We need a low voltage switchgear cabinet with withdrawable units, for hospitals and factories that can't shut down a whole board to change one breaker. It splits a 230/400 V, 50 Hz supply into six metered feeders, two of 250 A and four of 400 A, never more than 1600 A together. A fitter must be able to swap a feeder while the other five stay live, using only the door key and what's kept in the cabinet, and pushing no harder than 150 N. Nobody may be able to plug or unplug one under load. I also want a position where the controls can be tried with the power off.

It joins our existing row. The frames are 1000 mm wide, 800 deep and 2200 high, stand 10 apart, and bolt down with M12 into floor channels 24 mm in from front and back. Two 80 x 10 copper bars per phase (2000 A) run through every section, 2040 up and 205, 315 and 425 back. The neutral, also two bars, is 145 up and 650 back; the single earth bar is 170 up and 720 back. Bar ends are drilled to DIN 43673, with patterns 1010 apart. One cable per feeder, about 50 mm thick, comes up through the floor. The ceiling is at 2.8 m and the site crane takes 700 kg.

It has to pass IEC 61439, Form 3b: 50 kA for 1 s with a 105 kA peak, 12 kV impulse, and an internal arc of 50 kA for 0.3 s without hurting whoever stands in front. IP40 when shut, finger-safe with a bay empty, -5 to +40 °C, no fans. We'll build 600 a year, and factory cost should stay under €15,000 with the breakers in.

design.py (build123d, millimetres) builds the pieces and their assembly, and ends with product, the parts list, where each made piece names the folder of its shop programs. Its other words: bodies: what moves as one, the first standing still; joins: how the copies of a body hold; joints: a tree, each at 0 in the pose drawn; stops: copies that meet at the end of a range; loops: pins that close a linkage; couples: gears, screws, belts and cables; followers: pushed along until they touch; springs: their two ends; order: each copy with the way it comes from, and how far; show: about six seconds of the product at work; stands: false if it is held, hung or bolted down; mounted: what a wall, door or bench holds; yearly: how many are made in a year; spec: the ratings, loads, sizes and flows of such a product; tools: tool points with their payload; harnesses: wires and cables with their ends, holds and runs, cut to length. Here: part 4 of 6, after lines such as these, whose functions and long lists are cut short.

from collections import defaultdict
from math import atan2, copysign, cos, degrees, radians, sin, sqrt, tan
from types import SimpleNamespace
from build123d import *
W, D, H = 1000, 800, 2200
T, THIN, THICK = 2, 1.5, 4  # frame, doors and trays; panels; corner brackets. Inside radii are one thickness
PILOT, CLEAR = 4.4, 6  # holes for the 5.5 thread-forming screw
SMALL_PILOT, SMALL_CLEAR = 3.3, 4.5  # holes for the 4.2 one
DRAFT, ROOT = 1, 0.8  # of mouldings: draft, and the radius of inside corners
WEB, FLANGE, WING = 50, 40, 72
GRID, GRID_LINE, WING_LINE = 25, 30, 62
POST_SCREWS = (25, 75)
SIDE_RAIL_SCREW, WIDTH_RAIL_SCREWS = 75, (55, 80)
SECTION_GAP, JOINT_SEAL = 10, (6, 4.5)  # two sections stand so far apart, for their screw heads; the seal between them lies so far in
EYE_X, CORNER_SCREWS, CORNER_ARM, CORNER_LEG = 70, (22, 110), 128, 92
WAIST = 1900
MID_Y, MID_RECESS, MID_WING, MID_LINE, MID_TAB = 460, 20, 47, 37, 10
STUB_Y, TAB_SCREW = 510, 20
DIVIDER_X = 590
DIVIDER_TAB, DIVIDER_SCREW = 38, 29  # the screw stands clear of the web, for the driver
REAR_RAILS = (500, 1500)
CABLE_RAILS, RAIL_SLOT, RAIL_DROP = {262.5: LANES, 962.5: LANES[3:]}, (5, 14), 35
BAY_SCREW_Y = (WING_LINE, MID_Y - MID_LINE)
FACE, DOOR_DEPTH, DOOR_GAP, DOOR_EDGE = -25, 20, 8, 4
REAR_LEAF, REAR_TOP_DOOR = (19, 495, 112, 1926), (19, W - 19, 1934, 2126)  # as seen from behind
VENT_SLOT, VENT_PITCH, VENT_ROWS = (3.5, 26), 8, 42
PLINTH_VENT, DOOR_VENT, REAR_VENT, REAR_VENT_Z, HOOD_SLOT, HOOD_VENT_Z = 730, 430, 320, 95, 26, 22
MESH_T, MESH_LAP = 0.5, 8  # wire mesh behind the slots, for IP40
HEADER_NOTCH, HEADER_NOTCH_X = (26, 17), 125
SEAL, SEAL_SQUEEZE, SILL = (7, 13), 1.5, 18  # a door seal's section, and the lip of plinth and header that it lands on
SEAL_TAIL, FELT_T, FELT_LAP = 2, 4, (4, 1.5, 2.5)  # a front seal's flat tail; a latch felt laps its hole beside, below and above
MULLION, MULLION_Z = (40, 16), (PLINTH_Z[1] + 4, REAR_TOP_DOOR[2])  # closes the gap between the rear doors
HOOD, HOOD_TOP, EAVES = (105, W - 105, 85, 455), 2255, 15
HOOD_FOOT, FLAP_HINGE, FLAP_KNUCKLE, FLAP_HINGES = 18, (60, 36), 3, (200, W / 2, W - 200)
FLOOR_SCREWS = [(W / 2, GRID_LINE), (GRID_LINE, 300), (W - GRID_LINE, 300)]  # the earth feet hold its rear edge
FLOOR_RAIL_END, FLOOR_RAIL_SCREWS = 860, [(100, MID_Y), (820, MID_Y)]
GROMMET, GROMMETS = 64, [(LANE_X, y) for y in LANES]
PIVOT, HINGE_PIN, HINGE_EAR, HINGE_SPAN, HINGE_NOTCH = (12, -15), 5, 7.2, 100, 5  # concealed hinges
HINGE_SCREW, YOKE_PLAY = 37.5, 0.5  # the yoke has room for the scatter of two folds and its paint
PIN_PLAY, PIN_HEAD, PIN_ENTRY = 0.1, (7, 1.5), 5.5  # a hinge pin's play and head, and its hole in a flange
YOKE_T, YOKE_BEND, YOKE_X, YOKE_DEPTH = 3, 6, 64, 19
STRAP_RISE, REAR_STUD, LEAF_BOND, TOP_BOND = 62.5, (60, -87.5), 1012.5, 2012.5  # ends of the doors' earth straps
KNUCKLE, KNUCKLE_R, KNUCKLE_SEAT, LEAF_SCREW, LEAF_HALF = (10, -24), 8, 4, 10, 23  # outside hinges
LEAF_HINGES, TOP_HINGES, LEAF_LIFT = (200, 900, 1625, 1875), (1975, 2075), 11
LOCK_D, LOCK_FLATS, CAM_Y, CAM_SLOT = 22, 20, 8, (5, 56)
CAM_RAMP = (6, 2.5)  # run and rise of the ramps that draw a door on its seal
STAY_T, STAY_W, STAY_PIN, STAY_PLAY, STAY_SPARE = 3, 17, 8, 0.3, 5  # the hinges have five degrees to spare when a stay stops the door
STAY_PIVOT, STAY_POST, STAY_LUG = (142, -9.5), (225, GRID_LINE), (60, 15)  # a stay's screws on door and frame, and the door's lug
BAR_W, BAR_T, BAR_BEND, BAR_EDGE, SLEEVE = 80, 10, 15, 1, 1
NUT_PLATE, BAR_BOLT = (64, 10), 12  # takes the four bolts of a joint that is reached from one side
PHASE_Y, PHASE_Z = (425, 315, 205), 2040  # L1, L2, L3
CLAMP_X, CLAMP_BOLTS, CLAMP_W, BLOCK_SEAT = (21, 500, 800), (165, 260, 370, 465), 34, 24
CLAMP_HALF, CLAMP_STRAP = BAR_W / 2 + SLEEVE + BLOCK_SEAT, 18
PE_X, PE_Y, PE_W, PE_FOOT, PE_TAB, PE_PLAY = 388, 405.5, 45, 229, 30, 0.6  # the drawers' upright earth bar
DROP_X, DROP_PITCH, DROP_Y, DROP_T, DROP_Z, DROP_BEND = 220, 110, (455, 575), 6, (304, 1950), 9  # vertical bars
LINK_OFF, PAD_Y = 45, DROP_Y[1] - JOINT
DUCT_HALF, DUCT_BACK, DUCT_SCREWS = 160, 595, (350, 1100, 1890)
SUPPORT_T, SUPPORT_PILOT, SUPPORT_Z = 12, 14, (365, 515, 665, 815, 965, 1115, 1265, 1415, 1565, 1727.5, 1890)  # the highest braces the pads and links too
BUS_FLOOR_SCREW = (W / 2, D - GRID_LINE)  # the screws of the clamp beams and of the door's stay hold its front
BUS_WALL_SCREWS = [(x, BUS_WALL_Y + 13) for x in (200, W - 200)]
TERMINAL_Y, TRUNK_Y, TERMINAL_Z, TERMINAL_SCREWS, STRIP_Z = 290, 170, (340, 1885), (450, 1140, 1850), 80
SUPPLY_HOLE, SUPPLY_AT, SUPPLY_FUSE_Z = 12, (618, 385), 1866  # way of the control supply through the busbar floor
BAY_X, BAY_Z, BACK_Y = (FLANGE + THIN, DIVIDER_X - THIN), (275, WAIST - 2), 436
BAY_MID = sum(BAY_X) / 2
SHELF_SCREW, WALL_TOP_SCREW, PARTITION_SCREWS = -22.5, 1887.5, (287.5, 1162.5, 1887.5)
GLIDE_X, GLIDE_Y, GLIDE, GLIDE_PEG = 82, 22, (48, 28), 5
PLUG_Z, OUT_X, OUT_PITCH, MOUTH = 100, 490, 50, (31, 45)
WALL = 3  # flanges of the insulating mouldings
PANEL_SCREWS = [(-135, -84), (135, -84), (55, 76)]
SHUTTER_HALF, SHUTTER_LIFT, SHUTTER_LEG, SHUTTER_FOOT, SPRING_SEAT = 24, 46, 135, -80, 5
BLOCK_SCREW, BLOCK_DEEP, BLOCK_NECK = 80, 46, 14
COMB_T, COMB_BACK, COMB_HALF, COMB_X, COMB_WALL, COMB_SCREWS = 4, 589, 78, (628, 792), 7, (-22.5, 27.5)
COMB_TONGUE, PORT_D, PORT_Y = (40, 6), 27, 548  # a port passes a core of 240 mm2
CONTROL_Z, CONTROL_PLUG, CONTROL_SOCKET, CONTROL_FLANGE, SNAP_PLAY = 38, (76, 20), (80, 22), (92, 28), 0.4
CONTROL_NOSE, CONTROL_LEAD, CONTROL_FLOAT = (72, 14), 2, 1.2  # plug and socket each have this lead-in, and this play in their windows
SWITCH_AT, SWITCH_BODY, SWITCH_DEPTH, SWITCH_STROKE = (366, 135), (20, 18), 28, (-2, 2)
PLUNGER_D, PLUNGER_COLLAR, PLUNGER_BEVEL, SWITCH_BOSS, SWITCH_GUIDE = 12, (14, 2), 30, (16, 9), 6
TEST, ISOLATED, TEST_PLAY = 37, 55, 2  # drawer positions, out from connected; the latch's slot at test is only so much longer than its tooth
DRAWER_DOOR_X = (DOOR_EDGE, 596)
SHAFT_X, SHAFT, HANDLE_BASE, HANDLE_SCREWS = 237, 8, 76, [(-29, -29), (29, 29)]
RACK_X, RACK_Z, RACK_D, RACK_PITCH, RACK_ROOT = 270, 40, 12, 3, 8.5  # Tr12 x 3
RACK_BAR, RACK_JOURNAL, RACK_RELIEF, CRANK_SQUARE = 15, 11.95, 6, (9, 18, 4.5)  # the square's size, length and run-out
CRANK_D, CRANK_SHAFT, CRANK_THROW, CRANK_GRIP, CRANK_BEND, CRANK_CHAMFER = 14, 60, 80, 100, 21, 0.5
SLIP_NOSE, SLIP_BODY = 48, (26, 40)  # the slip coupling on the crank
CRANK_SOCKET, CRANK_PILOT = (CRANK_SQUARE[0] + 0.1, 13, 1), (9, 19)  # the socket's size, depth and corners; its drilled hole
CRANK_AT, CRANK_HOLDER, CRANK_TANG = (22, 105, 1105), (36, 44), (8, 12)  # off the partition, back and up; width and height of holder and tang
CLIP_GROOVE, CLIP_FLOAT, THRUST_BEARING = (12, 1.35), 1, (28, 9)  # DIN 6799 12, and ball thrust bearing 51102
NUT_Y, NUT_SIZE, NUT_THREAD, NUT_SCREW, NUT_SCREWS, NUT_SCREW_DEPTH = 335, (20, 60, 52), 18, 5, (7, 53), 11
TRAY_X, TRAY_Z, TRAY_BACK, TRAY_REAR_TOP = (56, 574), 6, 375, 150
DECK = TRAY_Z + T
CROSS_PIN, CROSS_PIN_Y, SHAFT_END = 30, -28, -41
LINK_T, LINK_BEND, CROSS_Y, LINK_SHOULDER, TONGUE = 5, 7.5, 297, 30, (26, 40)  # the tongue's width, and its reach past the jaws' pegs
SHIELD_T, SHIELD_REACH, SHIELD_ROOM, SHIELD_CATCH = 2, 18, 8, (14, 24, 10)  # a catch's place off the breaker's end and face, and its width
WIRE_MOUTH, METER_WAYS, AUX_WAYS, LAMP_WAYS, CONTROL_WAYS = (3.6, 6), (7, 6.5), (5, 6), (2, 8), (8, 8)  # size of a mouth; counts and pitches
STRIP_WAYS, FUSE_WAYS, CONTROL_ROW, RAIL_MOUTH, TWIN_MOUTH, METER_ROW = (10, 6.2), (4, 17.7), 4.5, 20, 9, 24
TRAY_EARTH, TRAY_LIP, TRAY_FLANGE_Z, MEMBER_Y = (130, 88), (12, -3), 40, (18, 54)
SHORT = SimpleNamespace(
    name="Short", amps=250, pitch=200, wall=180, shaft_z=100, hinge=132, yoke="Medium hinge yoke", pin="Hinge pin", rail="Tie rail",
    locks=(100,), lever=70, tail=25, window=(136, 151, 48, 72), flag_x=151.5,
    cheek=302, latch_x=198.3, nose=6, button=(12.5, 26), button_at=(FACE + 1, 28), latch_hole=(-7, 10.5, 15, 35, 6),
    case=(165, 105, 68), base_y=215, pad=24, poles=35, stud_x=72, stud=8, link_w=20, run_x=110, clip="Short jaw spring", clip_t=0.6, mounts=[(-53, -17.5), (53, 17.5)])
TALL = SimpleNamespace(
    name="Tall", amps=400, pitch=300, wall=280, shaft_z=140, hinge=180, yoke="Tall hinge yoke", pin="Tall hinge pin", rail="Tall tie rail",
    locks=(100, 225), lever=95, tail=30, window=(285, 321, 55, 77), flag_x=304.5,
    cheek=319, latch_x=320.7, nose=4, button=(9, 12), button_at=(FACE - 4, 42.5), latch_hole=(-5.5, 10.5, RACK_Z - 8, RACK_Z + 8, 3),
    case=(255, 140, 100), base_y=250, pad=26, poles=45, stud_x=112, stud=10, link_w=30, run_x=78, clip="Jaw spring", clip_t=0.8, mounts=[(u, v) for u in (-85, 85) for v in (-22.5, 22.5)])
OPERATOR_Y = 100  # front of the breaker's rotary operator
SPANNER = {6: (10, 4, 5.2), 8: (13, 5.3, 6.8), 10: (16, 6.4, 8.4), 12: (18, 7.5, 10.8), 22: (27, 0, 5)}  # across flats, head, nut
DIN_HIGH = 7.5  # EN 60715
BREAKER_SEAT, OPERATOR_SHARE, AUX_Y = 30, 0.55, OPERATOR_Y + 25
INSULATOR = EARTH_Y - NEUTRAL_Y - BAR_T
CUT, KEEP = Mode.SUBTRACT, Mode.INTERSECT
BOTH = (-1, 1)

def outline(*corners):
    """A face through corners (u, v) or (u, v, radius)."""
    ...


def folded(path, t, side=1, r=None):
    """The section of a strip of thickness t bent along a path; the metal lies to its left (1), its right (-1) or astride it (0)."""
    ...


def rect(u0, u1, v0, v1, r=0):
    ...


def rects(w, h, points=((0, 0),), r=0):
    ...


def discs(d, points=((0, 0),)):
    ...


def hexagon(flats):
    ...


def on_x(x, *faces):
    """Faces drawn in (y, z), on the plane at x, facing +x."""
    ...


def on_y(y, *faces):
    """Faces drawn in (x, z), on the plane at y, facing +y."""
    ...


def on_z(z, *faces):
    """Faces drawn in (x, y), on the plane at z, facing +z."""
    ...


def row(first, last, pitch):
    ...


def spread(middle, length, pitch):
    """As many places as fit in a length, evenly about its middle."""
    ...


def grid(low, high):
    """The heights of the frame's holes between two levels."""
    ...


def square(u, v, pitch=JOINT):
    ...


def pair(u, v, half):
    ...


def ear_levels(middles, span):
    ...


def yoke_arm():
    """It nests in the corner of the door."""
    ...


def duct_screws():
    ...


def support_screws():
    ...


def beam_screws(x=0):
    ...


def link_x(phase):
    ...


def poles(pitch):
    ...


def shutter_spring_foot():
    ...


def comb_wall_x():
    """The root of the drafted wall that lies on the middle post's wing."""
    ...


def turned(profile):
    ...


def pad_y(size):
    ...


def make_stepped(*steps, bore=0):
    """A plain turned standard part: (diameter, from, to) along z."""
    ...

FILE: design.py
def make_hinge_pin(length):
    """Borne by both ears: 100 N on the widest door's edge bend it with 340 MPa, and press an ear with 140"""
    r, (head, high) = (HINGE_PIN - PIN_PLAY) / 2, PIN_HEAD
    return turned([(0, -length), (r - 1, -length), (r, 3 - length), (r, 0), (head / 2, 0), (head / 2, high, 1), (0, high)])


def make_thrust_bearing():
    """Two washers, and the cage of balls between them"""
    d, high = THRUST_BEARING
    return make_stepped((d, 0, high / 3), (d - 1, high / 3, 2 * high / 3), (d, 2 * high / 3, high), bore=RACK_BAR + 0.05)


def make_e_clip():
    with BuildPart() as clip:
        add(make_stepped((23, 0, 1.3), bore=CLIP_GROOVE[0]))
        extrude(on_z(0, rect(0, 12, -5.2, 5.2)), CLIP_GROOVE[1], mode=CUT)
    return clip.part


def make_slip_coupling():
    """Its nose passes the escutcheon of a tall drawer. It slips at 1100 N on the greased racking screw, or 730 N on a dry one; jaws and shutter need 500"""
    (flats, deep, corner), (d, long) = CRANK_SOCKET, SLIP_BODY
    with BuildPart() as coupling:
        add(make_stepped((CRANK_D, 0, SLIP_NOSE), (d, SLIP_NOSE, SLIP_NOSE + long)))
        chamfer(coupling.edges().filter_by(GeomType.CIRCLE).group_by(SortBy.RADIUS)[-1], 1.5)
        extrude(on_z(SLIP_NOSE + long, *rects(CRANK_SQUARE[0], CRANK_SQUARE[0], r=corner)), deep - 1)
        extrude(on_z(0, *rects(flats, flats, r=corner)), deep, mode=CUT)
    return coupling.part


def make_lifting_eye():
    """240 kg each with the slings at 45 degrees, so three of them bear the cabinet."""
    with BuildPart() as eye:
        with Locations((0, 0, 26)):
            Torus(21, 6, rotation=(90, 0, 0))
        split(bisect_by=Plane.XY.offset(1))
        revolve(on_y(0, outline((0, -20.5), (6, -20.5), (6, 0), (15, 0), (15, 5), (8, 10), (0, 10))), Axis.Z)
    return eye.part


def make_grommet():
    r = GROMMET / 2
    with BuildPart() as grommet:
        revolve(on_y(0, outline((0, 22), (12, 22), (r - 6, 3), (r - 6, -3), (r + 2, -3), (r + 2, 0), (r, 0), (r, THIN), (r + 4, THIN), (r + 4, 5), (r - 5, 5), (13, 24), (0, 24))), Axis.Z)
    return grommet.part


def make_screen(length, rows=1):
    with BuildPart() as mesh:
        extrude(on_y(0, *rects(length + 2 * MESH_LAP, (rows - 1) * VENT_ROWS + VENT_SLOT[1] + 2 * MESH_LAP)), MESH_T)
    return mesh.part


def make_hood_screen():
    """A strip round the inside of the hood, whose ends meet between two slots"""
    left, right, front, back, high = HOOD[0] + THIN, HOOD[1] - THIN, HOOD[2] + THIN, HOOD[3] - THIN, HOOD_SLOT / 2 + MESH_LAP
    with BuildPart() as mesh:
        extrude(on_z(0, folded([((W - MESH_T) / 2, back), (left, back), (left, front), (right, front), (right, back), ((W + MESH_T) / 2, back)], MESH_T, 1, 4)), high, both=True)
    return mesh.part


def make_flap_hinge(way):
    """One leaf of a butt hinge along x: the fixed one (-1) with the outer knuckles and the pin, or the flap's (1)"""
    (long, wide), r, play = FLAP_HINGE, FLAP_KNUCKLE, 0.1
    gaps = [(-long / 6 - play, long / 6 + play)] if way < 0 else [(-long / 2, -long / 6), (long / 6, long / 2)]
    with BuildPart() as leaf:
        extrude(on_x(0, *discs(2 * r)), long / 2, both=True)
        extrude(on_x(0, rect(0, way * wide / 2, -r, THIN - r)), long / 2, both=True)
        for start, end in gaps:
            extrude(on_x(start, *rects(2 * r + 1, 2 * r)), end - start, mode=CUT)
        if way < 0:
            extrude(on_x(0, *discs(r)), long / 2, both=True)
        else:
            extrude(on_x(0, *discs(r + play)), long / 2, both=True, mode=CUT)
    return leaf.part


def make_header_plug():
    """Fills a notch in the header's lower flange and sill; its rim lies on the flange inside."""
    (wide, deep), rim = HEADER_NOTCH, 3
    with BuildPart() as plug:
        extrude(on_x(0, folded([(-deep, 0), (0, 0), (0, -2 * T)], T)), wide / 2, both=True)
        extrude(on_z(T, rect(-wide / 2 - rim, wide / 2 + rim, -deep - rim, -T, 1)), T)
    return plug.part


def make_joint_seal():
    """Closes the gap to the next section, which squeezes it by 3"""
    (y, z), (wide, deep) = JOINT_SEAL, SEAL
    with BuildPart() as seal:
        extrude(on_x(0, rect(y, D - y, z, H - z)), deep)
        extrude(on_x(0, rect(y + wide, D - y - wide, z + wide, H - z - wide)), deep, mode=CUT)
    return seal.part


def door_seal(sizes):
    (x0, x1, z0, z1), (wide, deep) = sizes, SEAL
    with BuildPart() as seal:
        extrude(on_y(SEAL_SQUEEZE, rect(x0 + T, x1 - T, z0 + T, z1 - T)), -deep)
        extrude(on_y(SEAL_SQUEEZE, rect(x0 + T + wide, x1 - T - wide, z0 + T + wide, z1 - T - wide)), -deep, mode=CUT)
    return seal.part


def from_the_right(sizes):
    return W - sizes[1], W - sizes[0], *sizes[2:]


def front_seal(sizes, hinges, span=HINGE_SPAN):
    """Up both sides its tail lines the flange and turns on to the door's face, behind notches and corners. It butts on the yoke's arms, and is slit for each ear"""
    (x0, x1, z0, z1), back = sizes, FACE + T
    tail = [(0, 0, 0), (0, back, T), (SEAL[0], back, 0), (SEAL[0], back + SEAL_TAIL, 0), (SEAL_TAIL, back + SEAL_TAIL, 4), (SEAL_TAIL, 0, 0)]
    tails = [outline(*[(x + way * u, y, r) for u, y, r in tail]) for x, way in ((x0 + T, 1), (x1 - T, -1))]
    with BuildPart() as seal:
        add(door_seal(sizes))
        extrude(on_z(z0 + T, *tails), z1 - z0 - 2 * T)
        for z in hinges:
            for way in BOTH:
                extrude(on_z(z + way * (span / 2 + YOKE_PLAY), yoke_arm()), way * YOKE_T, mode=CUT)
        extrude(on_x(x0 + T, *rects(-2 * FACE, T + 2 * YOKE_PLAY, [(0, z) for z in ear_levels(hinges, span)])), SEAL[0], mode=CUT)
    return seal.part


def drawer_seal(size):
    """Lands on the posts, on the lip of the shelf above and on the tray's lip; beside that, a skirt reaches down to the drawer's own shelf."""
    (x0, x1), low, high, (left, right) = DRAWER_DOOR_X, DOOR_GAP / 2, size.pitch - DOOR_GAP / 2, TRAY_X
    with BuildPart() as seal:
        add(front_seal((x0, x1, low, high), [size.pitch / 2], size.hinge))
        extrude(on_y(SEAL_SQUEEZE, rect(x0 + T, x1 - T, TRAY_LIP[1], low + T)), FACE + DOOR_DEPTH - SEAL_SQUEEZE)
        extrude(on_y(SEAL_SQUEEZE, rect(left + TRAY_LIP[0], right - TRAY_LIP[0], TRAY_LIP[1], DECK), rect(right - T, x1, TRAY_FLANGE_Z, size.wall)), -T, mode=CUT)
        extrude(on_z(high - T, rect(STAY_PIVOT[0] - SEAL[1], STAY_PIVOT[0] + SEAL[1], FACE + 2 * T, 0)), -SEAL[0])  # doubled under the notch
        extrude(on_z(high, *discs(STAY_W - 3.5, [STAY_PIVOT])), -2 * SEAL[0], mode=CUT)  # lets in the stay's screw, whose head then closes it
    return seal.part


def rear_seal(sizes, hinges, bond):
    """Trimmed over the hinges' leaves and the earth strap's screw."""
    spans = [(bond, 8)] + [(z, LEAF_HALF + 1) for z in hinges]
    with BuildPart() as seal:
        add(door_seal(sizes))
        extrude(on_x(sizes[0] + T, *[rect(-7, T, z - half - LEAF_LIFT, z + half) for z, half in spans]), SEAL[0], mode=CUT)
    return seal.part


def leaf_seal():
    """Along the lock edge it is squeezed further, by the mullion's thickness."""
    with BuildPart() as seal:
        add(rear_seal(REAR_LEAF, LEAF_HINGES, LEAF_BOND))
        extrude(on_y(SEAL_SQUEEZE, *rects(MULLION[0], H, [(W / 2, H / 2)])), -THIN, mode=CUT)
    return seal.part


def make_lock_housing():
    with BuildPart() as housing:
        extrude(on_y(FACE, *discs(LOCK_D)), CAM_Y - FACE - 0.2)
        extrude(on_y(FACE, *rects(LOCK_FLATS, 30)), 40, mode=KEEP)
        extrude(on_y(FACE, *discs(28)), -4.5, taper=25)
        extrude(on_y(FACE - 5, *discs(12.1)), 50, mode=CUT)
        extrude(on_y(FACE - 5, *discs(17)), 10, mode=CUT)
    return housing.part


def make_lock_insert():
    with BuildPart() as insert:
        revolve(on_z(0, outline((0, FACE - 4), (3, FACE - 4), (3, FACE + 3), (8.3, FACE + 3), (8.3, FACE + 5), (6, FACE + 5), (6, CAM_Y), (0, CAM_Y))), Axis.Y)
        extrude(on_y(FACE - 3.5, *rects(11, 2.4)), 7)
        extrude(on_y(CAM_Y, *discs(6)), -10, mode=CUT)
    return insert.part


def make_lock_cam(reach, crank=0):
    """With its screw; it points along x. The cranked one reaches forward to a post's flange"""
    path = [(-8, CAM_Y), (14, CAM_Y), (21, CAM_Y - crank), (reach, CAM_Y - crank)] if crank else [(-8, CAM_Y), (reach, CAM_Y)]
    with BuildPart() as cam:
        extrude(on_z(0, folded(path, 3)), 8, both=True)
        extrude(on_y(0, rect(-8, path[-1][0], -8, 8, 6)), 20, mode=KEEP)
        extrude(on_x(reach, *[outline((CAM_Y - crank, s * (8 - CAM_RAMP[0])), (CAM_Y - crank, s * 8), (CAM_Y - crank + CAM_RAMP[1], s * 8)) for s in BOTH]), -12 - crank, mode=CUT)
        extrude(on_y(CAM_Y + 3, hexagon(10)), 4)
        extrude(on_y(CAM_Y, *discs(6)), -8)
    return cam.part


def make_outside_hinge_leaf():
    r, seat, line = KNUCKLE_R, -KNUCKLE[1], GRID_LINE - KNUCKLE[0]
    with BuildPart() as leaf:
        extrude(on_z(0, outline((-r, -r, r), (r, -r, r), (r, seat - T), (line + r, seat - T), (line + r, seat), (-r, seat))), LEAF_HALF, both=True)
        extrude(on_z(0, rect(-r, r, -r, seat - T)), 11.1, both=True, mode=CUT)
        extrude(on_z(0, *discs(6)), 12, both=True)
        extrude(on_y(seat, *discs(CLEAR, [(line, GRID / 2)])), -T, mode=CUT)
        extrude(on_y(seat, *discs(PILOT - 0.2, [(line, -GRID / 2)])), T)
    return leaf.part


def make_outside_hinge_knuckle():
    r, edge = KNUCKLE_R, REAR_LEAF[0] - KNUCKLE[0]
    with BuildPart() as knuckle:
        extrude(on_z(0, outline((-r, -r, r), (edge, -r, r), (edge, 17), (-r, 17, r))), 11, both=True)
        extrude(on_z(0, *discs(6.1)), 11, both=True, mode=CUT)
        extrude(on_x(edge, *discs(CLEAR, [(LEAF_SCREW, 0)])), -edge, mode=CUT)
        extrude(on_x(KNUCKLE_SEAT, *discs(11, [(LEAF_SCREW, 0)])), -2 * r, mode=CUT)
    return knuckle.part


def make_handle_base():
    with BuildPart() as base:
        extrude(on_y(0, *rects(HANDLE_BASE, HANDLE_BASE, r=7)), -11)
        fillet(base.faces().sort_by(Axis.Y)[0].edges(), 2)
        extrude(on_y(-11, *discs(66)), -3, taper=30)
        extrude(on_y(-14, *rects(5, 1.5, [(-28, 0)]), *rects(1.5, 5, [(0, 28)])), 0.6, mode=CUT)  # ticks for open and closed
        extrude(on_y(0, *discs(40.2), *discs(SMALL_CLEAR, HANDLE_SCREWS)), -14, mode=CUT)
        extrude(on_y(-7, *discs(8.6, HANDLE_SCREWS)), -7, mode=CUT)
    return base.part


def make_handle(size):
    """Drawn with the breaker open: the lever points along x."""
    tip, tail = size.lever, -size.tail
    with BuildPart() as handle:
        extrude(on_z(0, outline((tail, -24, 3), (tail + 3, -47, 7), (tip, -46, 6), (tip, -33, 3), (34, -31, 12), (20, -22))), 13, both=True)
        extrude(on_y(0, outline((tail - 1, -9, 6), (0, -12.5), (tip + 1, -10, 6), (tip + 1, 10, 6), (0, 12.5), (tail - 1, 9, 6))), -50, mode=KEEP)
        revolve(on_z(0, outline((0, -0.5), (20, -0.5), (20, -14.2), (25, -14.2), (23, -34, 6), (0, -36))), Axis.Y)
        extrude(on_y(0, *discs(CROSS_PIN + 4)), -6, mode=CUT)  # room for the shaft's cross pin
        extrude(on_y(0, *rects(SHAFT + 3, SHAFT + 0.1)), -21, mode=CUT)  # drives two flats of the shaft, and swings off it with the door
    return handle.part


def ways(count, pitch):
    return spread(0, (count - 0.5) * pitch, pitch)


def terminals(size):
    return [(s * size.stud_x, k * size.poles) for s in BOTH for k in (1, 0, -1)]


def make_breaker(size):
    """Lies on its side, line terminals to the left"""
    (long, wide, deep), y = size.case, size.base_y
    with BuildPart() as case:
        extrude(on_y(y, *rects(long, wide, r=3)), -deep)
        extrude(on_y(OPERATOR_Y, *rects(long * OPERATOR_SHARE, wide - 10, r=8)), y - deep - OPERATOR_Y)
        extrude(on_x(long * OPERATOR_SHARE / 2, *discs(WIRE_MOUTH[0], [(AUX_Y + u, 0) for u in ways(*AUX_WAYS)])), -WIRE_MOUTH[1], mode=CUT)
        extrude(on_y(y, *rects(12, 2, [(a * long / 2, b * size.poles / 2) for a in BOTH for b in BOTH])), -deep, mode=CUT)  # creepage grooves between the poles
        extrude(on_y(y - deep, *discs(7, [(0.32 * long, v) for v, _ in poles(size.poles / 2)])), 1.5, mode=CUT)  # overload and short-circuit dials, and the trip button
        extrude(on_y(y - size.pad, *rects(size.link_w + 4, size.link_w + 4, terminals(size))), -deep, mode=CUT)
        extrude(on_y(y - size.pad, *discs(size.stud, terminals(size))), 18, mode=CUT)
        extrude(on_y(y, *discs(5.5, size.mounts)), -deep, mode=CUT)
        extrude(on_y(y - BREAKER_SEAT, *discs(10.5, size.mounts)), -deep, mode=CUT)
        extrude(on_y(OPERATOR_Y, *discs(24.1)), 15, mode=CUT)
        extrude(on_y(y - deep + SHIELD_CATCH[1], *rects(SHIELD_CATCH[2] + 0.4, 2, [(SHIELD_CATCH[0] - long / 2, s * wide / 2) for s in BOTH])), 6, mode=CUT)  # for the shield's catches
    return case.part

def shield_span(size):
    """From the outside of a terminal shield's end wall to its edge on the breaker's face."""
    return -size.case[0] / 2 - SHIELD_REACH, size.link_w / 2 + SHIELD_ROOM - size.stud_x


def make_terminal_shield(size):
    """The breaker's own accessory. It covers the line terminals, which stay live with the breaker open, and parts the poles;
    the coated links and the voltage taps leave by notches in its end"""
    (long, wide, deep), (end, edge), (inset, drop, catch), t = size.case, shield_span(size), SHIELD_CATCH, SHIELD_T
    face, back, half = size.base_y - deep, size.base_y - size.pad + LINK_T, wide / 2 + 0.1
    with BuildPart() as shield:
        extrude(on_y(face - t, rect(end, edge, -half - t, half + t)), back - face + t)
        fillet(shield.faces().sort_by(Axis.X)[0].edges().group_by(Axis.Y)[0], t)
        extrude(on_y(face, rect(end + t, edge, -half, half)), back - face, mode=CUT)
        extrude(on_y(face, *[rect(end, 5.8 - long / 2, z - 0.8, z + 0.8) for z in (-size.poles / 2, size.poles / 2)]), back - face)
        extrude(on_x(end, *[rect(pad_y(size) - LINK_T / 2 - SHIELD_ROOM, back, z - size.link_w / 2 - 1, z + size.link_w / 2 + 1) for z, _ in poles(size.poles)]), t, mode=CUT)
        extrude(on_x(inset - long / 2, *[outline((face + drop + 0.05, s * half), (face + drop + 0.05, s * (half - 0.8)), (face + drop + 5, s * half)) for s in BOTH]), catch / 2, both=True)
    return shield.part


def make_breaker_shaft():
    with BuildPart() as shaft:
        extrude(on_y(OPERATOR_Y - 8, *discs(24)), 23)
        extrude(on_y(SHAFT_END, *rects(SHAFT, SHAFT)), OPERATOR_Y - SHAFT_END)
        extrude(on_x(0, *discs(3, [(CROSS_PIN_Y, 0)])), SHAFT, both=True, mode=CUT)
    return shaft.part


def make_transformer():
    """CT window for a bar 30 x 10; its two clamp screws grip the link"""
    with BuildPart() as ct:
        extrude(on_y(0, *rects(48, 62, r=10)), 16, both=True)
        extrude(on_z(31, *rects(40, 22, r=2)), 12)
        extrude(on_y(0, *rects(11, 31)), 16, both=True, mode=CUT)
        for way in BOTH:
            extrude(on_x(way * (LINK_T / 2 - 0.02), *discs(8)), way * 4)
        extrude(on_z(43, *discs(5, pair(0, 0, 10))), -8, mode=CUT)
    return ct.part


def make_meter():
    """Meter 72: bezel 72 square, case 67 square."""
    with BuildPart() as meter:
        extrude(on_y(0, *rects(72, 72, r=3)), -7, taper=10)
        extrude(on_y(0, *rects(67, 67, r=1)), 56)
        extrude(on_y(56, *rects(50, 12, [(0, s * METER_ROW) for s in BOTH])), 10)  # terminals
        extrude(on_y(66, *discs(WIRE_MOUTH[0], [(u, s * METER_ROW) for s in BOTH for u in ways(*METER_WAYS)])), -WIRE_MOUTH[1], mode=CUT)
        for s in BOTH:
            extrude(on_z(s * (METER_ROW + 6), *discs(4.5, [(u, 62) for u in ways(*METER_WAYS)])), -s * 2, mode=CUT)
        extrude(on_z(0, *[outline((s * 33, 2.55), (s * 34.6, 2.55), (s * 33, 7)) for s in BOTH]), 6, both=True)  # panel clips
        extrude(on_y(-7, *rects(48, 42, [(0, 6)])), 1.5, mode=CUT)
        extrude(on_y(-7, *rects(9, 5, [(u, -24) for u in spread(0, 39, 13)], 1)), -1)
    return meter.part


def make_meter_display():
    with BuildPart() as glass:
        extrude(on_y(-6.5, *rects(48, 42, [(0, 6)])), 1)
    return glass.part


def make_lamp():
    """22 mm device."""
    with BuildPart() as lamp:
        revolve(on_y(0, outline((0, -45), (10, -45), (10, -16), (11, -16), (11, 0), (14.5, 0), (14.5, 5), (13.5, 5), (13, 14, 5), (0, 14))), Axis.Z)
        extrude(on_z(-45, *discs(WIRE_MOUTH[0], [(u, 0) for u in ways(*LAMP_WAYS)])), WIRE_MOUTH[1], mode=CUT)
    return lamp.part


def control_mouths():
    return discs(WIRE_MOUTH[0], [(u, s * CONTROL_ROW) for s in BOTH for u in ways(*CONTROL_WAYS)])


def barbs(wide, sheet, play=SNAP_PLAY):
    """The two catches of a unit whose flange lies at y = 0 on a sheet that reaches to y = sheet."""
    way = 1 if sheet > 0 else -1
    return on_z(0, *[outline((s * (wide / 2 - 1), sheet + way * 0.05), (s * ((wide + play) / 2 + 0.75), sheet + way * 0.05), (s * (wide / 2 - 1), sheet + way * 8)) for s in BOTH])


def make_control_plug():
    with BuildPart() as plug:
        extrude(on_y(0, *rects(*CONTROL_FLANGE, r=3)), WALL)
        extrude(on_y(0, *rects(*CONTROL_PLUG)), -20)
        extrude(barbs(CONTROL_PLUG[0], -T, CONTROL_FLOAT), 5, both=True)
        extrude(on_y(0, *rects(*CONTROL_NOSE, r=3)), BACK_Y - TRAY_BACK - 4)
        chamfer(plug.edges().group_by(Axis.Y)[-1], CONTROL_LEAD)
        extrude(on_y(8, *rects(4, 2, [(u, s * 7) for s in BOTH for u in ways(*CONTROL_WAYS)])), BACK_Y - TRAY_BACK, mode=CUT)  # tracks of the wiping contacts
        extrude(on_y(-20, *control_mouths()), WIRE_MOUTH[1], mode=CUT)
    return plug.part


def make_control_socket():
    """Its contacts keep the plug's over the stroke from connected to test"""
    with BuildPart() as socket:
        extrude(on_y(0, *rects(*CONTROL_FLANGE, r=3)), -WALL)
        extrude(on_y(16, *rects(*CONTROL_SOCKET)), -TEST - 30)
        extrude(barbs(CONTROL_SOCKET[0], THIN, CONTROL_FLOAT), 5, both=True)
        extrude(on_y(-WALL, *rects(*(side + SNAP_PLAY for side in CONTROL_NOSE), r=3)), -60, mode=CUT)
        chamfer(socket.faces().sort_by(Axis.Y)[0].inner_wires().edges(), CONTROL_LEAD)
        extrude(on_y(16, *control_mouths()), -WIRE_MOUTH[1], mode=CUT)
    return socket.part


def make_position_switch():
    """Snaps into the bay's wall; the tray presses its plunger over the last 13 of the way in"""
    with BuildPart() as case:
        extrude(on_y(0, *rects(*(side + 4 for side in SWITCH_BODY), r=2)), -2)
        extrude(on_y(0, *rects(*SWITCH_BODY)), SWITCH_DEPTH)
        extrude(barbs(SWITCH_BODY[0], THIN), 3, both=True)
        extrude(on_y(0, *discs(SWITCH_BOSS[0])), -SWITCH_BOSS[1])
        extrude(on_y(SWITCH_GUIDE, *discs(PLUNGER_D + 0.1)), -SWITCH_DEPTH, mode=CUT)
        extrude(on_y(SWITCH_GUIDE - SWITCH_STROKE[1], *discs(PLUNGER_COLLAR[0] + 0.2)), PLUNGER_COLLAR[1] + SWITCH_STROKE[1] - SWITCH_STROKE[0], mode=CUT)
        extrude(on_y(SWITCH_DEPTH, *discs(WIRE_MOUTH[0], [(u, 0) for u in ways(*LAMP_WAYS)])), -WIRE_MOUTH[1], mode=CUT)
    return case.part


def make_switch_plunger():
    """Bevelled, as the tray comes at it from the side"""
    tip, r, collar, back = TRAY_X[1] - BAY_X[1], PLUNGER_D / 2, PLUNGER_COLLAR[0] / 2, SWITCH_GUIDE + PLUNGER_COLLAR[1]
    flat = r / 8
    with BuildPart() as plunger:
        revolve(on_z(0, outline((0, tip), (flat, tip), (r, tip + (r - flat) * tan(radians(PLUNGER_BEVEL))), (r, SWITCH_GUIDE), (collar, SWITCH_GUIDE), (collar, back), (0, back))), Axis.Y)
    return plunger.part


def make_cable_clamp():
    """Its bow springs into two slots of a cable rail, and its screw presses a trough on the cable"""
    half, top = GRID + RAIL_SLOT[0] / 2, -64
    with BuildPart() as clamp:
        extrude(on_z(0, folded([(3 * T, half), (top, half), (top, -half), (3 * T, -half)], T, 1, 18)), 6, both=True)
        extrude(on_z(0, *[outline((x, s * half), (x, s * (half + high)), (x + way * 2 * T, s * half)) for s in BOTH for x, way, high in ((T, 1, 0.8), (0, -1, 2))]), 6, both=True)
        extrude(on_x(top - 8, *discs(8)), 21)
        extrude(on_x(top - 8, hexagon(SPANNER[8][0])), -SPANNER[8][1])
        extrude(on_z(0, folded([(top + 22, 20), (top + 12, 10), (top + 12, -10), (top + 22, -20)], T, 1, 8)), 18, both=True)
    return clamp.part


def make_din_rail(length, holes=()):
    """DIN rail 35 x 7.5, along z, its back on x = 0"""
    with BuildPart() as rail:
        extrude(on_z(0, folded([(1 - DIN_HIGH, -17.5), (1 - DIN_HIGH, -13.5), (0, -13.5), (0, 13.5), (1 - DIN_HIGH, 13.5), (1 - DIN_HIGH, 17.5)], 1, 1, 0.8)), length)
        if holes:
            extrude(on_x(0, *discs(CLEAR, [(0, z) for z in holes])), -1, mode=CUT)
    return rail.part


def make_rail_device(shoulder, nose, count, pitch, twin=False):
    """A fuse holder or terminal strip with a DIN foot; shoulder and nose are (half height, depth); a twin terminal has a second clamp in front"""
    wide, screws = count * pitch, [p for z in ways(count, pitch) for p in pair(0, z, shoulder[0] - 6)]
    with BuildPart() as device:
        side = [(4, shoulder[0]), (-shoulder[1], shoulder[0]), (-shoulder[1], nose[0]), (-nose[1], nose[0])]
        extrude(on_z(0, outline(*side, *[(x, -y) for x, y in side[::-1]])), wide / 2, both=True)
        foot = [(0, 17.65), (1.2, 17.65), (1.2, 16.4), (2, 16.4), (4, 18)]
        extrude(on_z(0, outline(*foot, *[(x, -y) for x, y in foot[::-1]])), wide, both=True, mode=CUT)
        if count > 1:
            extrude(on_x(-nose[1], *rects(2 * shoulder[0], 0.6, [(0, z) for z in ways(count - 1, pitch)])), 4, mode=CUT)
        extrude(on_x(-shoulder[1], *discs(4.5, screws)), 3, mode=CUT)
        for s in BOTH:
            extrude(on_y(s * shoulder[0], *discs(WIRE_MOUTH[0], [(-RAIL_MOUTH, z) for z in ways(count, pitch)])), -s * WIRE_MOUTH[1], mode=CUT)
        if twin:
            extrude(on_y(shoulder[0], *discs(WIRE_MOUTH[0], [(-TWIN_MOUTH, z) for z in ways(count, pitch)])), -WIRE_MOUTH[1], mode=CUT)
    return device.part


def make_wiring_duct():
    low, high = TERMINAL_Z
    with BuildPart() as duct:
        extrude(on_z(low, rect(-60, 0, -25, 25)), high - low)
        extrude(on_z(low, rect(-60, -2, -23, 23)), high - low, mode=CUT)
        extrude(on_x(-60, *rects(50, 12, [(0, z) for z in row(low + GRID, high - GRID, GRID)])), 46, mode=CUT)
        extrude(on_x(0, *discs(CLEAR, [(0, z) for z in TERMINAL_SCREWS])), -2, mode=CUT)
    return duct.part


def make_insulator():
    with BuildPart() as post:
        revolve(on_y(0, outline((5, 0), (18, 0), (23, 12), (16, 20), (23, INSULATOR / 2), (16, INSULATOR - 20), (23, INSULATOR - 12), (18, INSULATOR), (5, INSULATOR), (5, INSULATOR - 20), (0, INSULATOR - 20), (0, 20), (5, 20))), Axis.Z)
    return post.part


# ---------------------------------------------------------------- Assembly: places, bodies, joins, joints and order
PLACES, BODIES = defaultdict(list), defaultdict(list, frame=[])
JOINS, JOINTS, STOPS, LOOPS, COUPLES, FOLLOWERS, SPRINGS = [], [], [], [], [], [], []
LEFT, RIGHT, FRONT, BACK, UP, DOWN = (Vector(v) for v in ((-1, 0, 0), (1, 0, 0), (0, -1, 0), (0, 1, 0), (0, 0, 1), (0, 0, -1)))
FROM_BEHIND, STOWED = Pos(W, D, 0) * Rot(0, 0, 180), Pos(DIVIDER_X, 0, 0) * Pos(*CRANK_AT)


class Bench:
    """Where a module is put together: it places copies about the module's datum, and keeps the steps in their order."""

    def __init__(self, datum=Location(), body="frame", steps=None):
        self.datum, self.body, self.steps = datum, body, [] if steps is None else steps

    def at(self, datum=Location(), body=None):
        return Bench(self.datum * datum, body or self.body, self.steps)

    def aside(self, body=None):
        return Bench(self.datum, body or self.body)

    def point(self, *xyz):
        return [round(v, 3) for v in (self.datum * Pos(*xyz)).position]

    def way(self, vector):
        return [round(a - b, 3) for a, b in zip(self.point(*vector), self.point(0, 0, 0))]

    def place(self, piece, spots=Location(), body=None):
        names = []
        for spot in spots if isinstance(spots, list) else [spots]:
            PLACES[piece].append(self.datum * spot)
            names.append(f"{piece}-{len(PLACES[piece])}")
        BODIES[body or self.body] += names
        return names

    def step(self, names, *moves, **how):
        """The moves lead from the copies' place outward."""
        if len(moves) == 1:
            how.update({"from": self.way(moves[0].normalized()), "travel": round(moves[0].length, 1)})
        elif moves:
            how["path"] = [self.way(move) for move in moves]
        self.steps.append({"put": names, **how})
        return names

    def put(self, piece, spots=Location(), *moves, body=None, join=None, **how):
        names = self.step(self.place(piece, spots, body), *moves, **how)
        JOINS.extend([name, *join] for name in names if join)
        return names

    def fasten(self, piece, points, way, travel=16, *onward, **how):
        """Round parts whose own z axis points along the way that they come from."""
        return self.put(piece, [Plane(p, z_dir=way).location for p in points], way * travel, *onward, **how)

    def take(self, name, module, *moves):
        self.steps.append({"group": name, "steps": module.steps})
        self.step(["@" + name], *moves)

    def joint(self, name, kind, on, at, axis, span=None, **more):
        JOINTS.append({"name": name, "type": kind, "on": on, "moves": name, "at": self.point(*at), "axis": self.way(axis), **({"range": span} if span else {}), **more})


def latest(piece, back=0):
    return f"{piece}-{len(PLACES[piece]) - back}"


def side_frame(right):
    """Drawn as the left one; the right one is the same frame turned round, with its middle and stub posts set to suit."""
    b = Bench(FROM_BEHIND if right else Location())
    depth = (lambda y: D - y) if right else (lambda y: y)
    ends = (WEB / 2, D - WEB / 2)
    b.put("Base side rail")
    b.put("Base bracket", Location(), FRONT * 60)
    b.put("Mirrored base bracket", Pos(0, D, 0) * Rot(0, 0, 180), BACK * 60)
    b.put("Rear lock post" if right else "Corner post", Location(), UP * 100)
    b.put("Front lock post" if right else "Corner post", Pos(0, D, H) * Rot(180, 0, 0), UP * 100)
    b.fasten("Corner screw", [(0, y, z) for y in ends for z in POST_SCREWS] + [(0, y, WEB / 2) for y in (SIDE_RAIL_SCREW, D - SIDE_RAIL_SCREW)], LEFT)
    b.put("Waist rail", Pos(0, 0, WAIST), LEFT * 50)
    b.fasten("Frame screw", [(FLANGE - 2 * T, y, WAIST + WEB + GRID / 2) for y in (WING_LINE, D - WING_LINE)], LEFT)
    b.put("Mid post", Pos(0, depth(MID_Y), 0), LEFT * 50)
    if not right:
        b.fasten("Clamp spacer", [(CLAMP_X[0], y, WAIST + WEB) for y in CLAMP_BOLTS], UP)
        b.put("Clamp rail", Pos(CLAMP_X[0], 0, PHASE_Z - CLAMP_HALF), UP * 50)
        b.fasten("Clamp stud", [(CLAMP_X[0], y, PHASE_Z + CLAMP_HALF + 20) for y in CLAMP_BOLTS], UP, 60)
        b.fasten("Clamp nut", [(CLAMP_X[0], y, WAIST + WEB - T) for y in CLAMP_BOLTS], DOWN, 20, RIGHT * 50)
    b.put("Lifting corner", Pos(0, 0, H), UP * 100)
    b.put("Mirrored lifting corner", Pos(0, D, H) * Rot(0, 0, 180), UP * 100)
    b.fasten("Corner screw", [(0, y, H - z) for y in ends for z in POST_SCREWS], LEFT)
    b.put("Stub post", Pos(0, depth(STUB_Y), WAIST + WEB), UP * 30)
    b.put("Right top rail" if right else "Left top rail", Pos(0, D, H) * Rot(0, 0, 180) if right else Pos(0, 0, H), UP * 60)
    b.fasten("Corner screw", [(CORNER_SCREWS[0], y, H) for y in ends], UP)
    for way, mid_z, stub_z in ((UP, WEB + T, WAIST + WEB + T), (DOWN, WAIST - T, H - WEB - T)):
        b.fasten("Frame screw", [(MID_TAB, depth(MID_Y), mid_z)], way, 16, LEFT * 30)
        b.fasten("Frame screw", [(TAB_SCREW, depth(STUB_Y), stub_z)], way, 16, RIGHT * 40)
    return b


def fit_frame(b):
    faces = (b, b.at(FROM_BEHIND))
    rails = [(faces[0], WAIST)] + [(faces[1], z) for z in (WAIST, *REAR_RAILS)]
    b.take("left side frame", side_frame(False))
    for face in faces:
        face.put("Width rail", Location(), FRONT * 0.2, face.datum.x_axis.direction * 70)
    for face, z in rails:
        face.put("Cross rail", Pos(0, 0, z), FRONT * 90)
    floor = b.aside()
    plate, = floor.put("Floor plate", Pos(0, 0, WEB))
    floor.put("Floor rail", Pos(0, MID_Y - GRID_LINE, 0), DOWN * 20)
    floor.fasten("Frame screw", [(*p, WEB + THIN) for p in FLOOR_RAIL_SCREWS], UP)
    floor.fasten("Cable grommet", [(*p, WEB) for p in GROMMETS], UP, join=(plate, "snap"))
    b.take("floor", floor, RIGHT * 80, UP * 100, FRONT * 900)
    b.take("right side frame", side_frame(True), RIGHT * 150)
    for face in faces:
        face.fasten("Corner screw", [(u, 0, WEB / 2) for x in WIDTH_RAIL_SCREWS for u in (x, W - x)], FRONT)
    for face, low in rails:
        face.fasten("Frame screw", [(FLANGE + T, WING_LINE, z) for z in grid(low, low + WEB)], RIGHT)
        face.fasten("Frame screw", [(W - FLANGE - T, WING_LINE, z) for z in grid(low, low + WEB)], LEFT)
    for p in FLOOR_SCREWS:
        b.fasten("Frame screw", [(*p, WEB + THIN)], UP)
    b.put("Divider post", Pos(DIVIDER_X, 0, 0), FRONT * 90)
    b.put("Mid post", Pos(DIVIDER_X + FLANGE, MID_Y, 0) * Rot(0, 0, 180), UP * 100)
    b.fasten("Frame screw", [(DIVIDER_X + FLANGE - MID_TAB, MID_Y, WEB + T)], UP)
    for way, z in ((UP, WEB + T), (DOWN, WAIST - T)):
        b.fasten("Frame screw", [(DIVIDER_X + WEB / 2, DIVIDER_SCREW, z)], way, 16, BACK * 80)


def fit_partitions(b):
    line = MID_Y + MID_LINE
    b.put("Back partition", Location(), UP * WAIST)
    b.fasten("Frame screw", [(FLANGE + THIN, line, z) for z in PARTITION_SCREWS], RIGHT)
    b.fasten("Frame screw", [(BAY_X[1], line, z) for z in PARTITION_SCREWS], LEFT)
    p = b.aside()
    wall, = p.put("Cable partition", Pos(BAY_X[1], 0, 0))
    p.put("Crank holder", STOWED, RIGHT * 20, join=(wall, "weld"))  # spot welds
    b.take("cable partition", p, LEFT * 100)
    b.fasten("Frame screw", [(BAY_X[1], y, WALL_TOP_SCREW) for y in BAY_SCREW_Y], LEFT)
    bars = b.aside().at(Pos(DROP_X, 0, 0))
    bars.put("Bar duct")
    bars.put("Dropper foot", Pos(0, 0, DROP_Z[0] - SUPPORT_T / 2), FRONT * 170)
    bars.put("Dropper support", [Pos(0, 0, z) for z in SUPPORT_Z], FRONT * 170)
    bars.fasten("Frame screw", [(x, DUCT_BACK, z) for x, z in support_screws()], BACK)
    b.take("bar duct", bars, UP * 1950)
    b.fasten("Frame screw", [(x, BACK_Y, z) for x, z in duct_screws()], FRONT)
    b.put("Vented bay wall", Pos(FLANGE, 0, 0), RIGHT * 2, FRONT * 6, RIGHT * 100)
    b.fasten("Frame screw", [(BAY_X[0], y, WALL_TOP_SCREW) for y in BAY_SCREW_Y], RIGHT)
    floor, = b.put("Busbar floor", Pos(0, 0, WAIST), UP * 80, FRONT * 820)
    b.fasten("Wire grommet", [(*SUPPLY_AT, WAIST)], UP, join=(floor, "snap"))
    b.fasten("Frame screw", [(*BUS_FLOOR_SCREW, WAIST + WEB + THIN)], UP)
    b.fasten("Frame screw", [(DIVIDER_X + FLANGE - MID_TAB, MID_Y, WAIST - T)], DOWN)
    b.put("Dropper bar", [Pos(DROP_X + x, 0, 0) for x, _ in poles(DROP_PITCH)], UP * (H - DROP_Z[0]))


def fit_bay(b, n, size):
    """Gives the copies that the drawer works against."""
    bay, s = SimpleNamespace(), b.aside()
    bay.shelf, = s.put(f"{size.name} shelf")
    bay.guides = [s.put(rail, Pos(x, 0, 0), UP * 20, join=(bay.shelf, "weld"))[0] for rail, x in zip(("Guide rail", "Mirrored guide rail"), BAY_X)]  # spot welds
    bay.glides = s.put("Glide", [Pos(x, GLIDE_Y, 0) for x in (GLIDE_X, 2 * BAY_MID - GLIDE_X)], UP * 10, join=(bay.shelf, "stake"))
    bay.ramp, = s.put("Position ramp", Pos(size.flag_x, 0, 0), UP * 10, join=(bay.shelf, "stake"))
    if size is TALL:
        bay.nut, = s.put("Rack nut", Pos(RACK_X, NUT_Y, 0), UP * 10)
        s.fasten("Screw M5x10", [(RACK_X, NUT_Y + y, -THIN) for y in NUT_SCREWS], DOWN)
    b.take(f"shelf {n}", s, FRONT * 460)
    b.fasten("Frame screw", [(BAY_X[0] + THIN, y, SHELF_SCREW) for y in BAY_SCREW_Y], RIGHT)
    b.fasten("Frame screw", [(BAY_X[1] - THIN, y, SHELF_SCREW) for y in BAY_SCREW_Y], LEFT)

    o = b.aside().at(Pos(0, 0, PLUG_Z))
    comb, = o.put("Stab comb")
    for phase in (3, 2, 1):
        o.put(f"Stab L{phase}", Location(), LEFT * 170, FRONT * 30)
    b.take(f"outgoing stabs {n}", o, RIGHT * (COMB_TONGUE[1] + 2), BACK * 125, RIGHT * 650)
    seat = comb_wall_x() + COMB_WALL - (COMB_BACK - COMB_T - MID_Y - MID_LINE - 5) * tan(radians(DRAFT / 2))
    b.fasten("Frame screw", [(seat, MID_Y + MID_LINE, PLUG_Z + v) for v in COMB_SCREWS], RIGHT, 70, FRONT * 520)
    b.put("Terminal cover", Pos(0, 0, PLUG_Z), FRONT * 50, RIGHT * 45, FRONT * 660, join=(comb, "snap"))
    b.put("Outgoing block", Pos(OUT_X, BACK_Y, PLUG_Z), FRONT * 520)
    b.put("Control socket", Pos(OUT_X, BACK_Y, CONTROL_Z), FRONT * 480, join=("Back partition-1", "snap"))
    b.fasten("Small screw", [(x, BACK_Y - WALL, z) for x, z in pair(OUT_X, PLUG_Z, BLOCK_SCREW)], FRONT)

    p, shutter, seat = b.aside().at(Pos(DROP_X, BACK_Y, PLUG_Z)), f"shutter {n}", -WALL - 4.1
    p.put("Bar panel")
    for way in BOTH:
        spring, = p.put("Shutter spring", Pos(way * SHUTTER_LEG, seat, shutter_spring_foot()), FRONT * 15)
        SPRINGS.append({"copy": spring, "from": ["frame", p.point(way * SHUTTER_LEG, seat, SPRING_SEAT)], "to": [shutter, p.point(way * SHUTTER_LEG, seat, shutter_spring_foot())]})
    bay.shutter, = p.put("Shutter", Pos(0, -WALL - 0.2, SHUTTER_LIFT), DOWN * 170, body=shutter)
    b.take(f"bar panel {n}", p, LEFT * 3, FRONT * 20, UP * (size.pitch - SHORT.pitch + 1), FRONT * 440)
    screws = b.fasten("Small screw", [(DROP_X + u, BACK_Y - WALL, PLUG_Z + v) for u, v in PANEL_SCREWS], FRONT)
    p.joint(shutter, "slide", "frame", (0, seat, 0), UP, [-SHUTTER_LIFT, 2])
    STOPS.extend({"joint": shutter, "at": at, "between": [bay.shutter, screw]} for at, screw in ((-SHUTTER_LIFT, screws[0]), (2, screws[2])))

    switch, spot = f"position switch {n}", Pos(BAY_X[1], *SWITCH_AT) * Rot(0, 0, -90)
    case, bay.plunger = b.step(b.place("Position switch", spot) + b.place("Switch plunger", spot, switch), LEFT * 40)
    JOINS.append([case, "Cable partition-1", "snap"])
    b.joint(switch, "slide", "frame", spot.position, LEFT, list(SWITCH_STROKE))
    STOPS.extend({"joint": switch, "at": at, "between": [bay.plunger, case]} for at in SWITCH_STROKE)
    return bay


def bolt_bars(b, bolt, points, way, grip, *nuts_way):
    b.fasten(bolt, points, way, grip + 24)
    b.fasten("Bar nut", [Vector(p) - way * grip for p in points], -way, 24, *nuts_way)


def bolt_joint(b, bolt, middle, way, grip, *plate_way):
    """Four bolts on a square, into a nut plate that is held behind the joint."""
    face = Plane(middle, RIGHT, way)
    b.put("Nut plate", face.offset(-grip - NUT_PLATE[1]).location, *plate_way)
    b.fasten(bolt, [face.from_local_coords(p) for p in square(0, 0)], way, grip + 24)


def sleeved(b, bar, sleeve, y, z):
    s = b.aside()
    name, = s.put(bar, Pos(0, y, z))
    s.put(sleeve, Pos(0, y, z), RIGHT * W, join=(name, "press"))  # shrunk on
    return name.lower(), s


def fit_main_bars(b):
    low, top, deck = PHASE_Z - CLAMP_HALF, PHASE_Z + CLAMP_HALF, WAIST + WEB + THIN
    b.put("Drawer earth bar", Pos(PE_X, PE_Y, 0), UP * (WAIST - PE_FOOT + GRID))
    b.put("Clamp beam", [Pos(x, 0, low) for x in CLAMP_X[1:]], UP * 260)
    b.fasten("Frame screw", [(*p, deck + T) for x in CLAMP_X[1:] for p in beam_screws(x)], UP)
    b.put("Bar block", [Pos(x, y, low) for x in CLAMP_X for y in PHASE_Y], UP * 20)
    for k in range(3):
        b.put(f"Dropper link L{k + 1}", Pos(link_x(k), 0, 0), UP * 100)
        bolt_joint(b, "Bar bolt M12x40", (link_x(k), PAD_Y, DROP_Z[1] + BAR_T), UP, BAR_T + DROP_T, DOWN * 5, FRONT * 420)
    for k, y in enumerate(PHASE_Y):
        for way in (1, -1):
            b.take(*sleeved(b, f"Main bar L{k + 1}", f"Sleeve L{k + 1}", y + way * BAR_T, PHASE_Z), UP * 20, BACK * way * 4, LEFT * 950)
        bolt_joint(b, "Bar bolt M12x55", (link_x(k), y - 1.5 * BAR_T, PHASE_Z), FRONT, 3 * BAR_T, BACK * 5, UP * 100)
    b.put("Bar block", [Pos(x, y, top) * Rot(0, 180, 0) for x in CLAMP_X for y in PHASE_Y], UP * 25)
    b.put("Clamp strap", [Pos(x, 0, top) * Rot(0, 180, 0) for x in CLAMP_X], UP * 20)
    b.fasten("Clamp bolt", [(x, y, top + T) for x in CLAMP_X[1:] for y in CLAMP_BOLTS], UP, 160)
    b.fasten("Clamp nut", [(x, y, low - T) for x in CLAMP_X[1:] for y in CLAMP_BOLTS], DOWN, 40, LEFT * 60)
    b.fasten("Clamp nut", [(CLAMP_X[0], y, top + T) for y in CLAMP_BOLTS], UP, 25)
    b.put("Busbar wall", Pos(0, 0, deck), UP * 260)
    b.fasten("Frame screw", [(*p, deck + THIN) for p in BUS_WALL_SCREWS], UP)
    for face in (b, b.at(FROM_BEHIND)):
        face.put("Width rail", Pos(0, 0, H - WEB), FRONT * 60)
        face.fasten("Corner screw", [(x, WEB / 2, H) for x in (CORNER_SCREWS[1], W - CORNER_SCREWS[1])], UP)
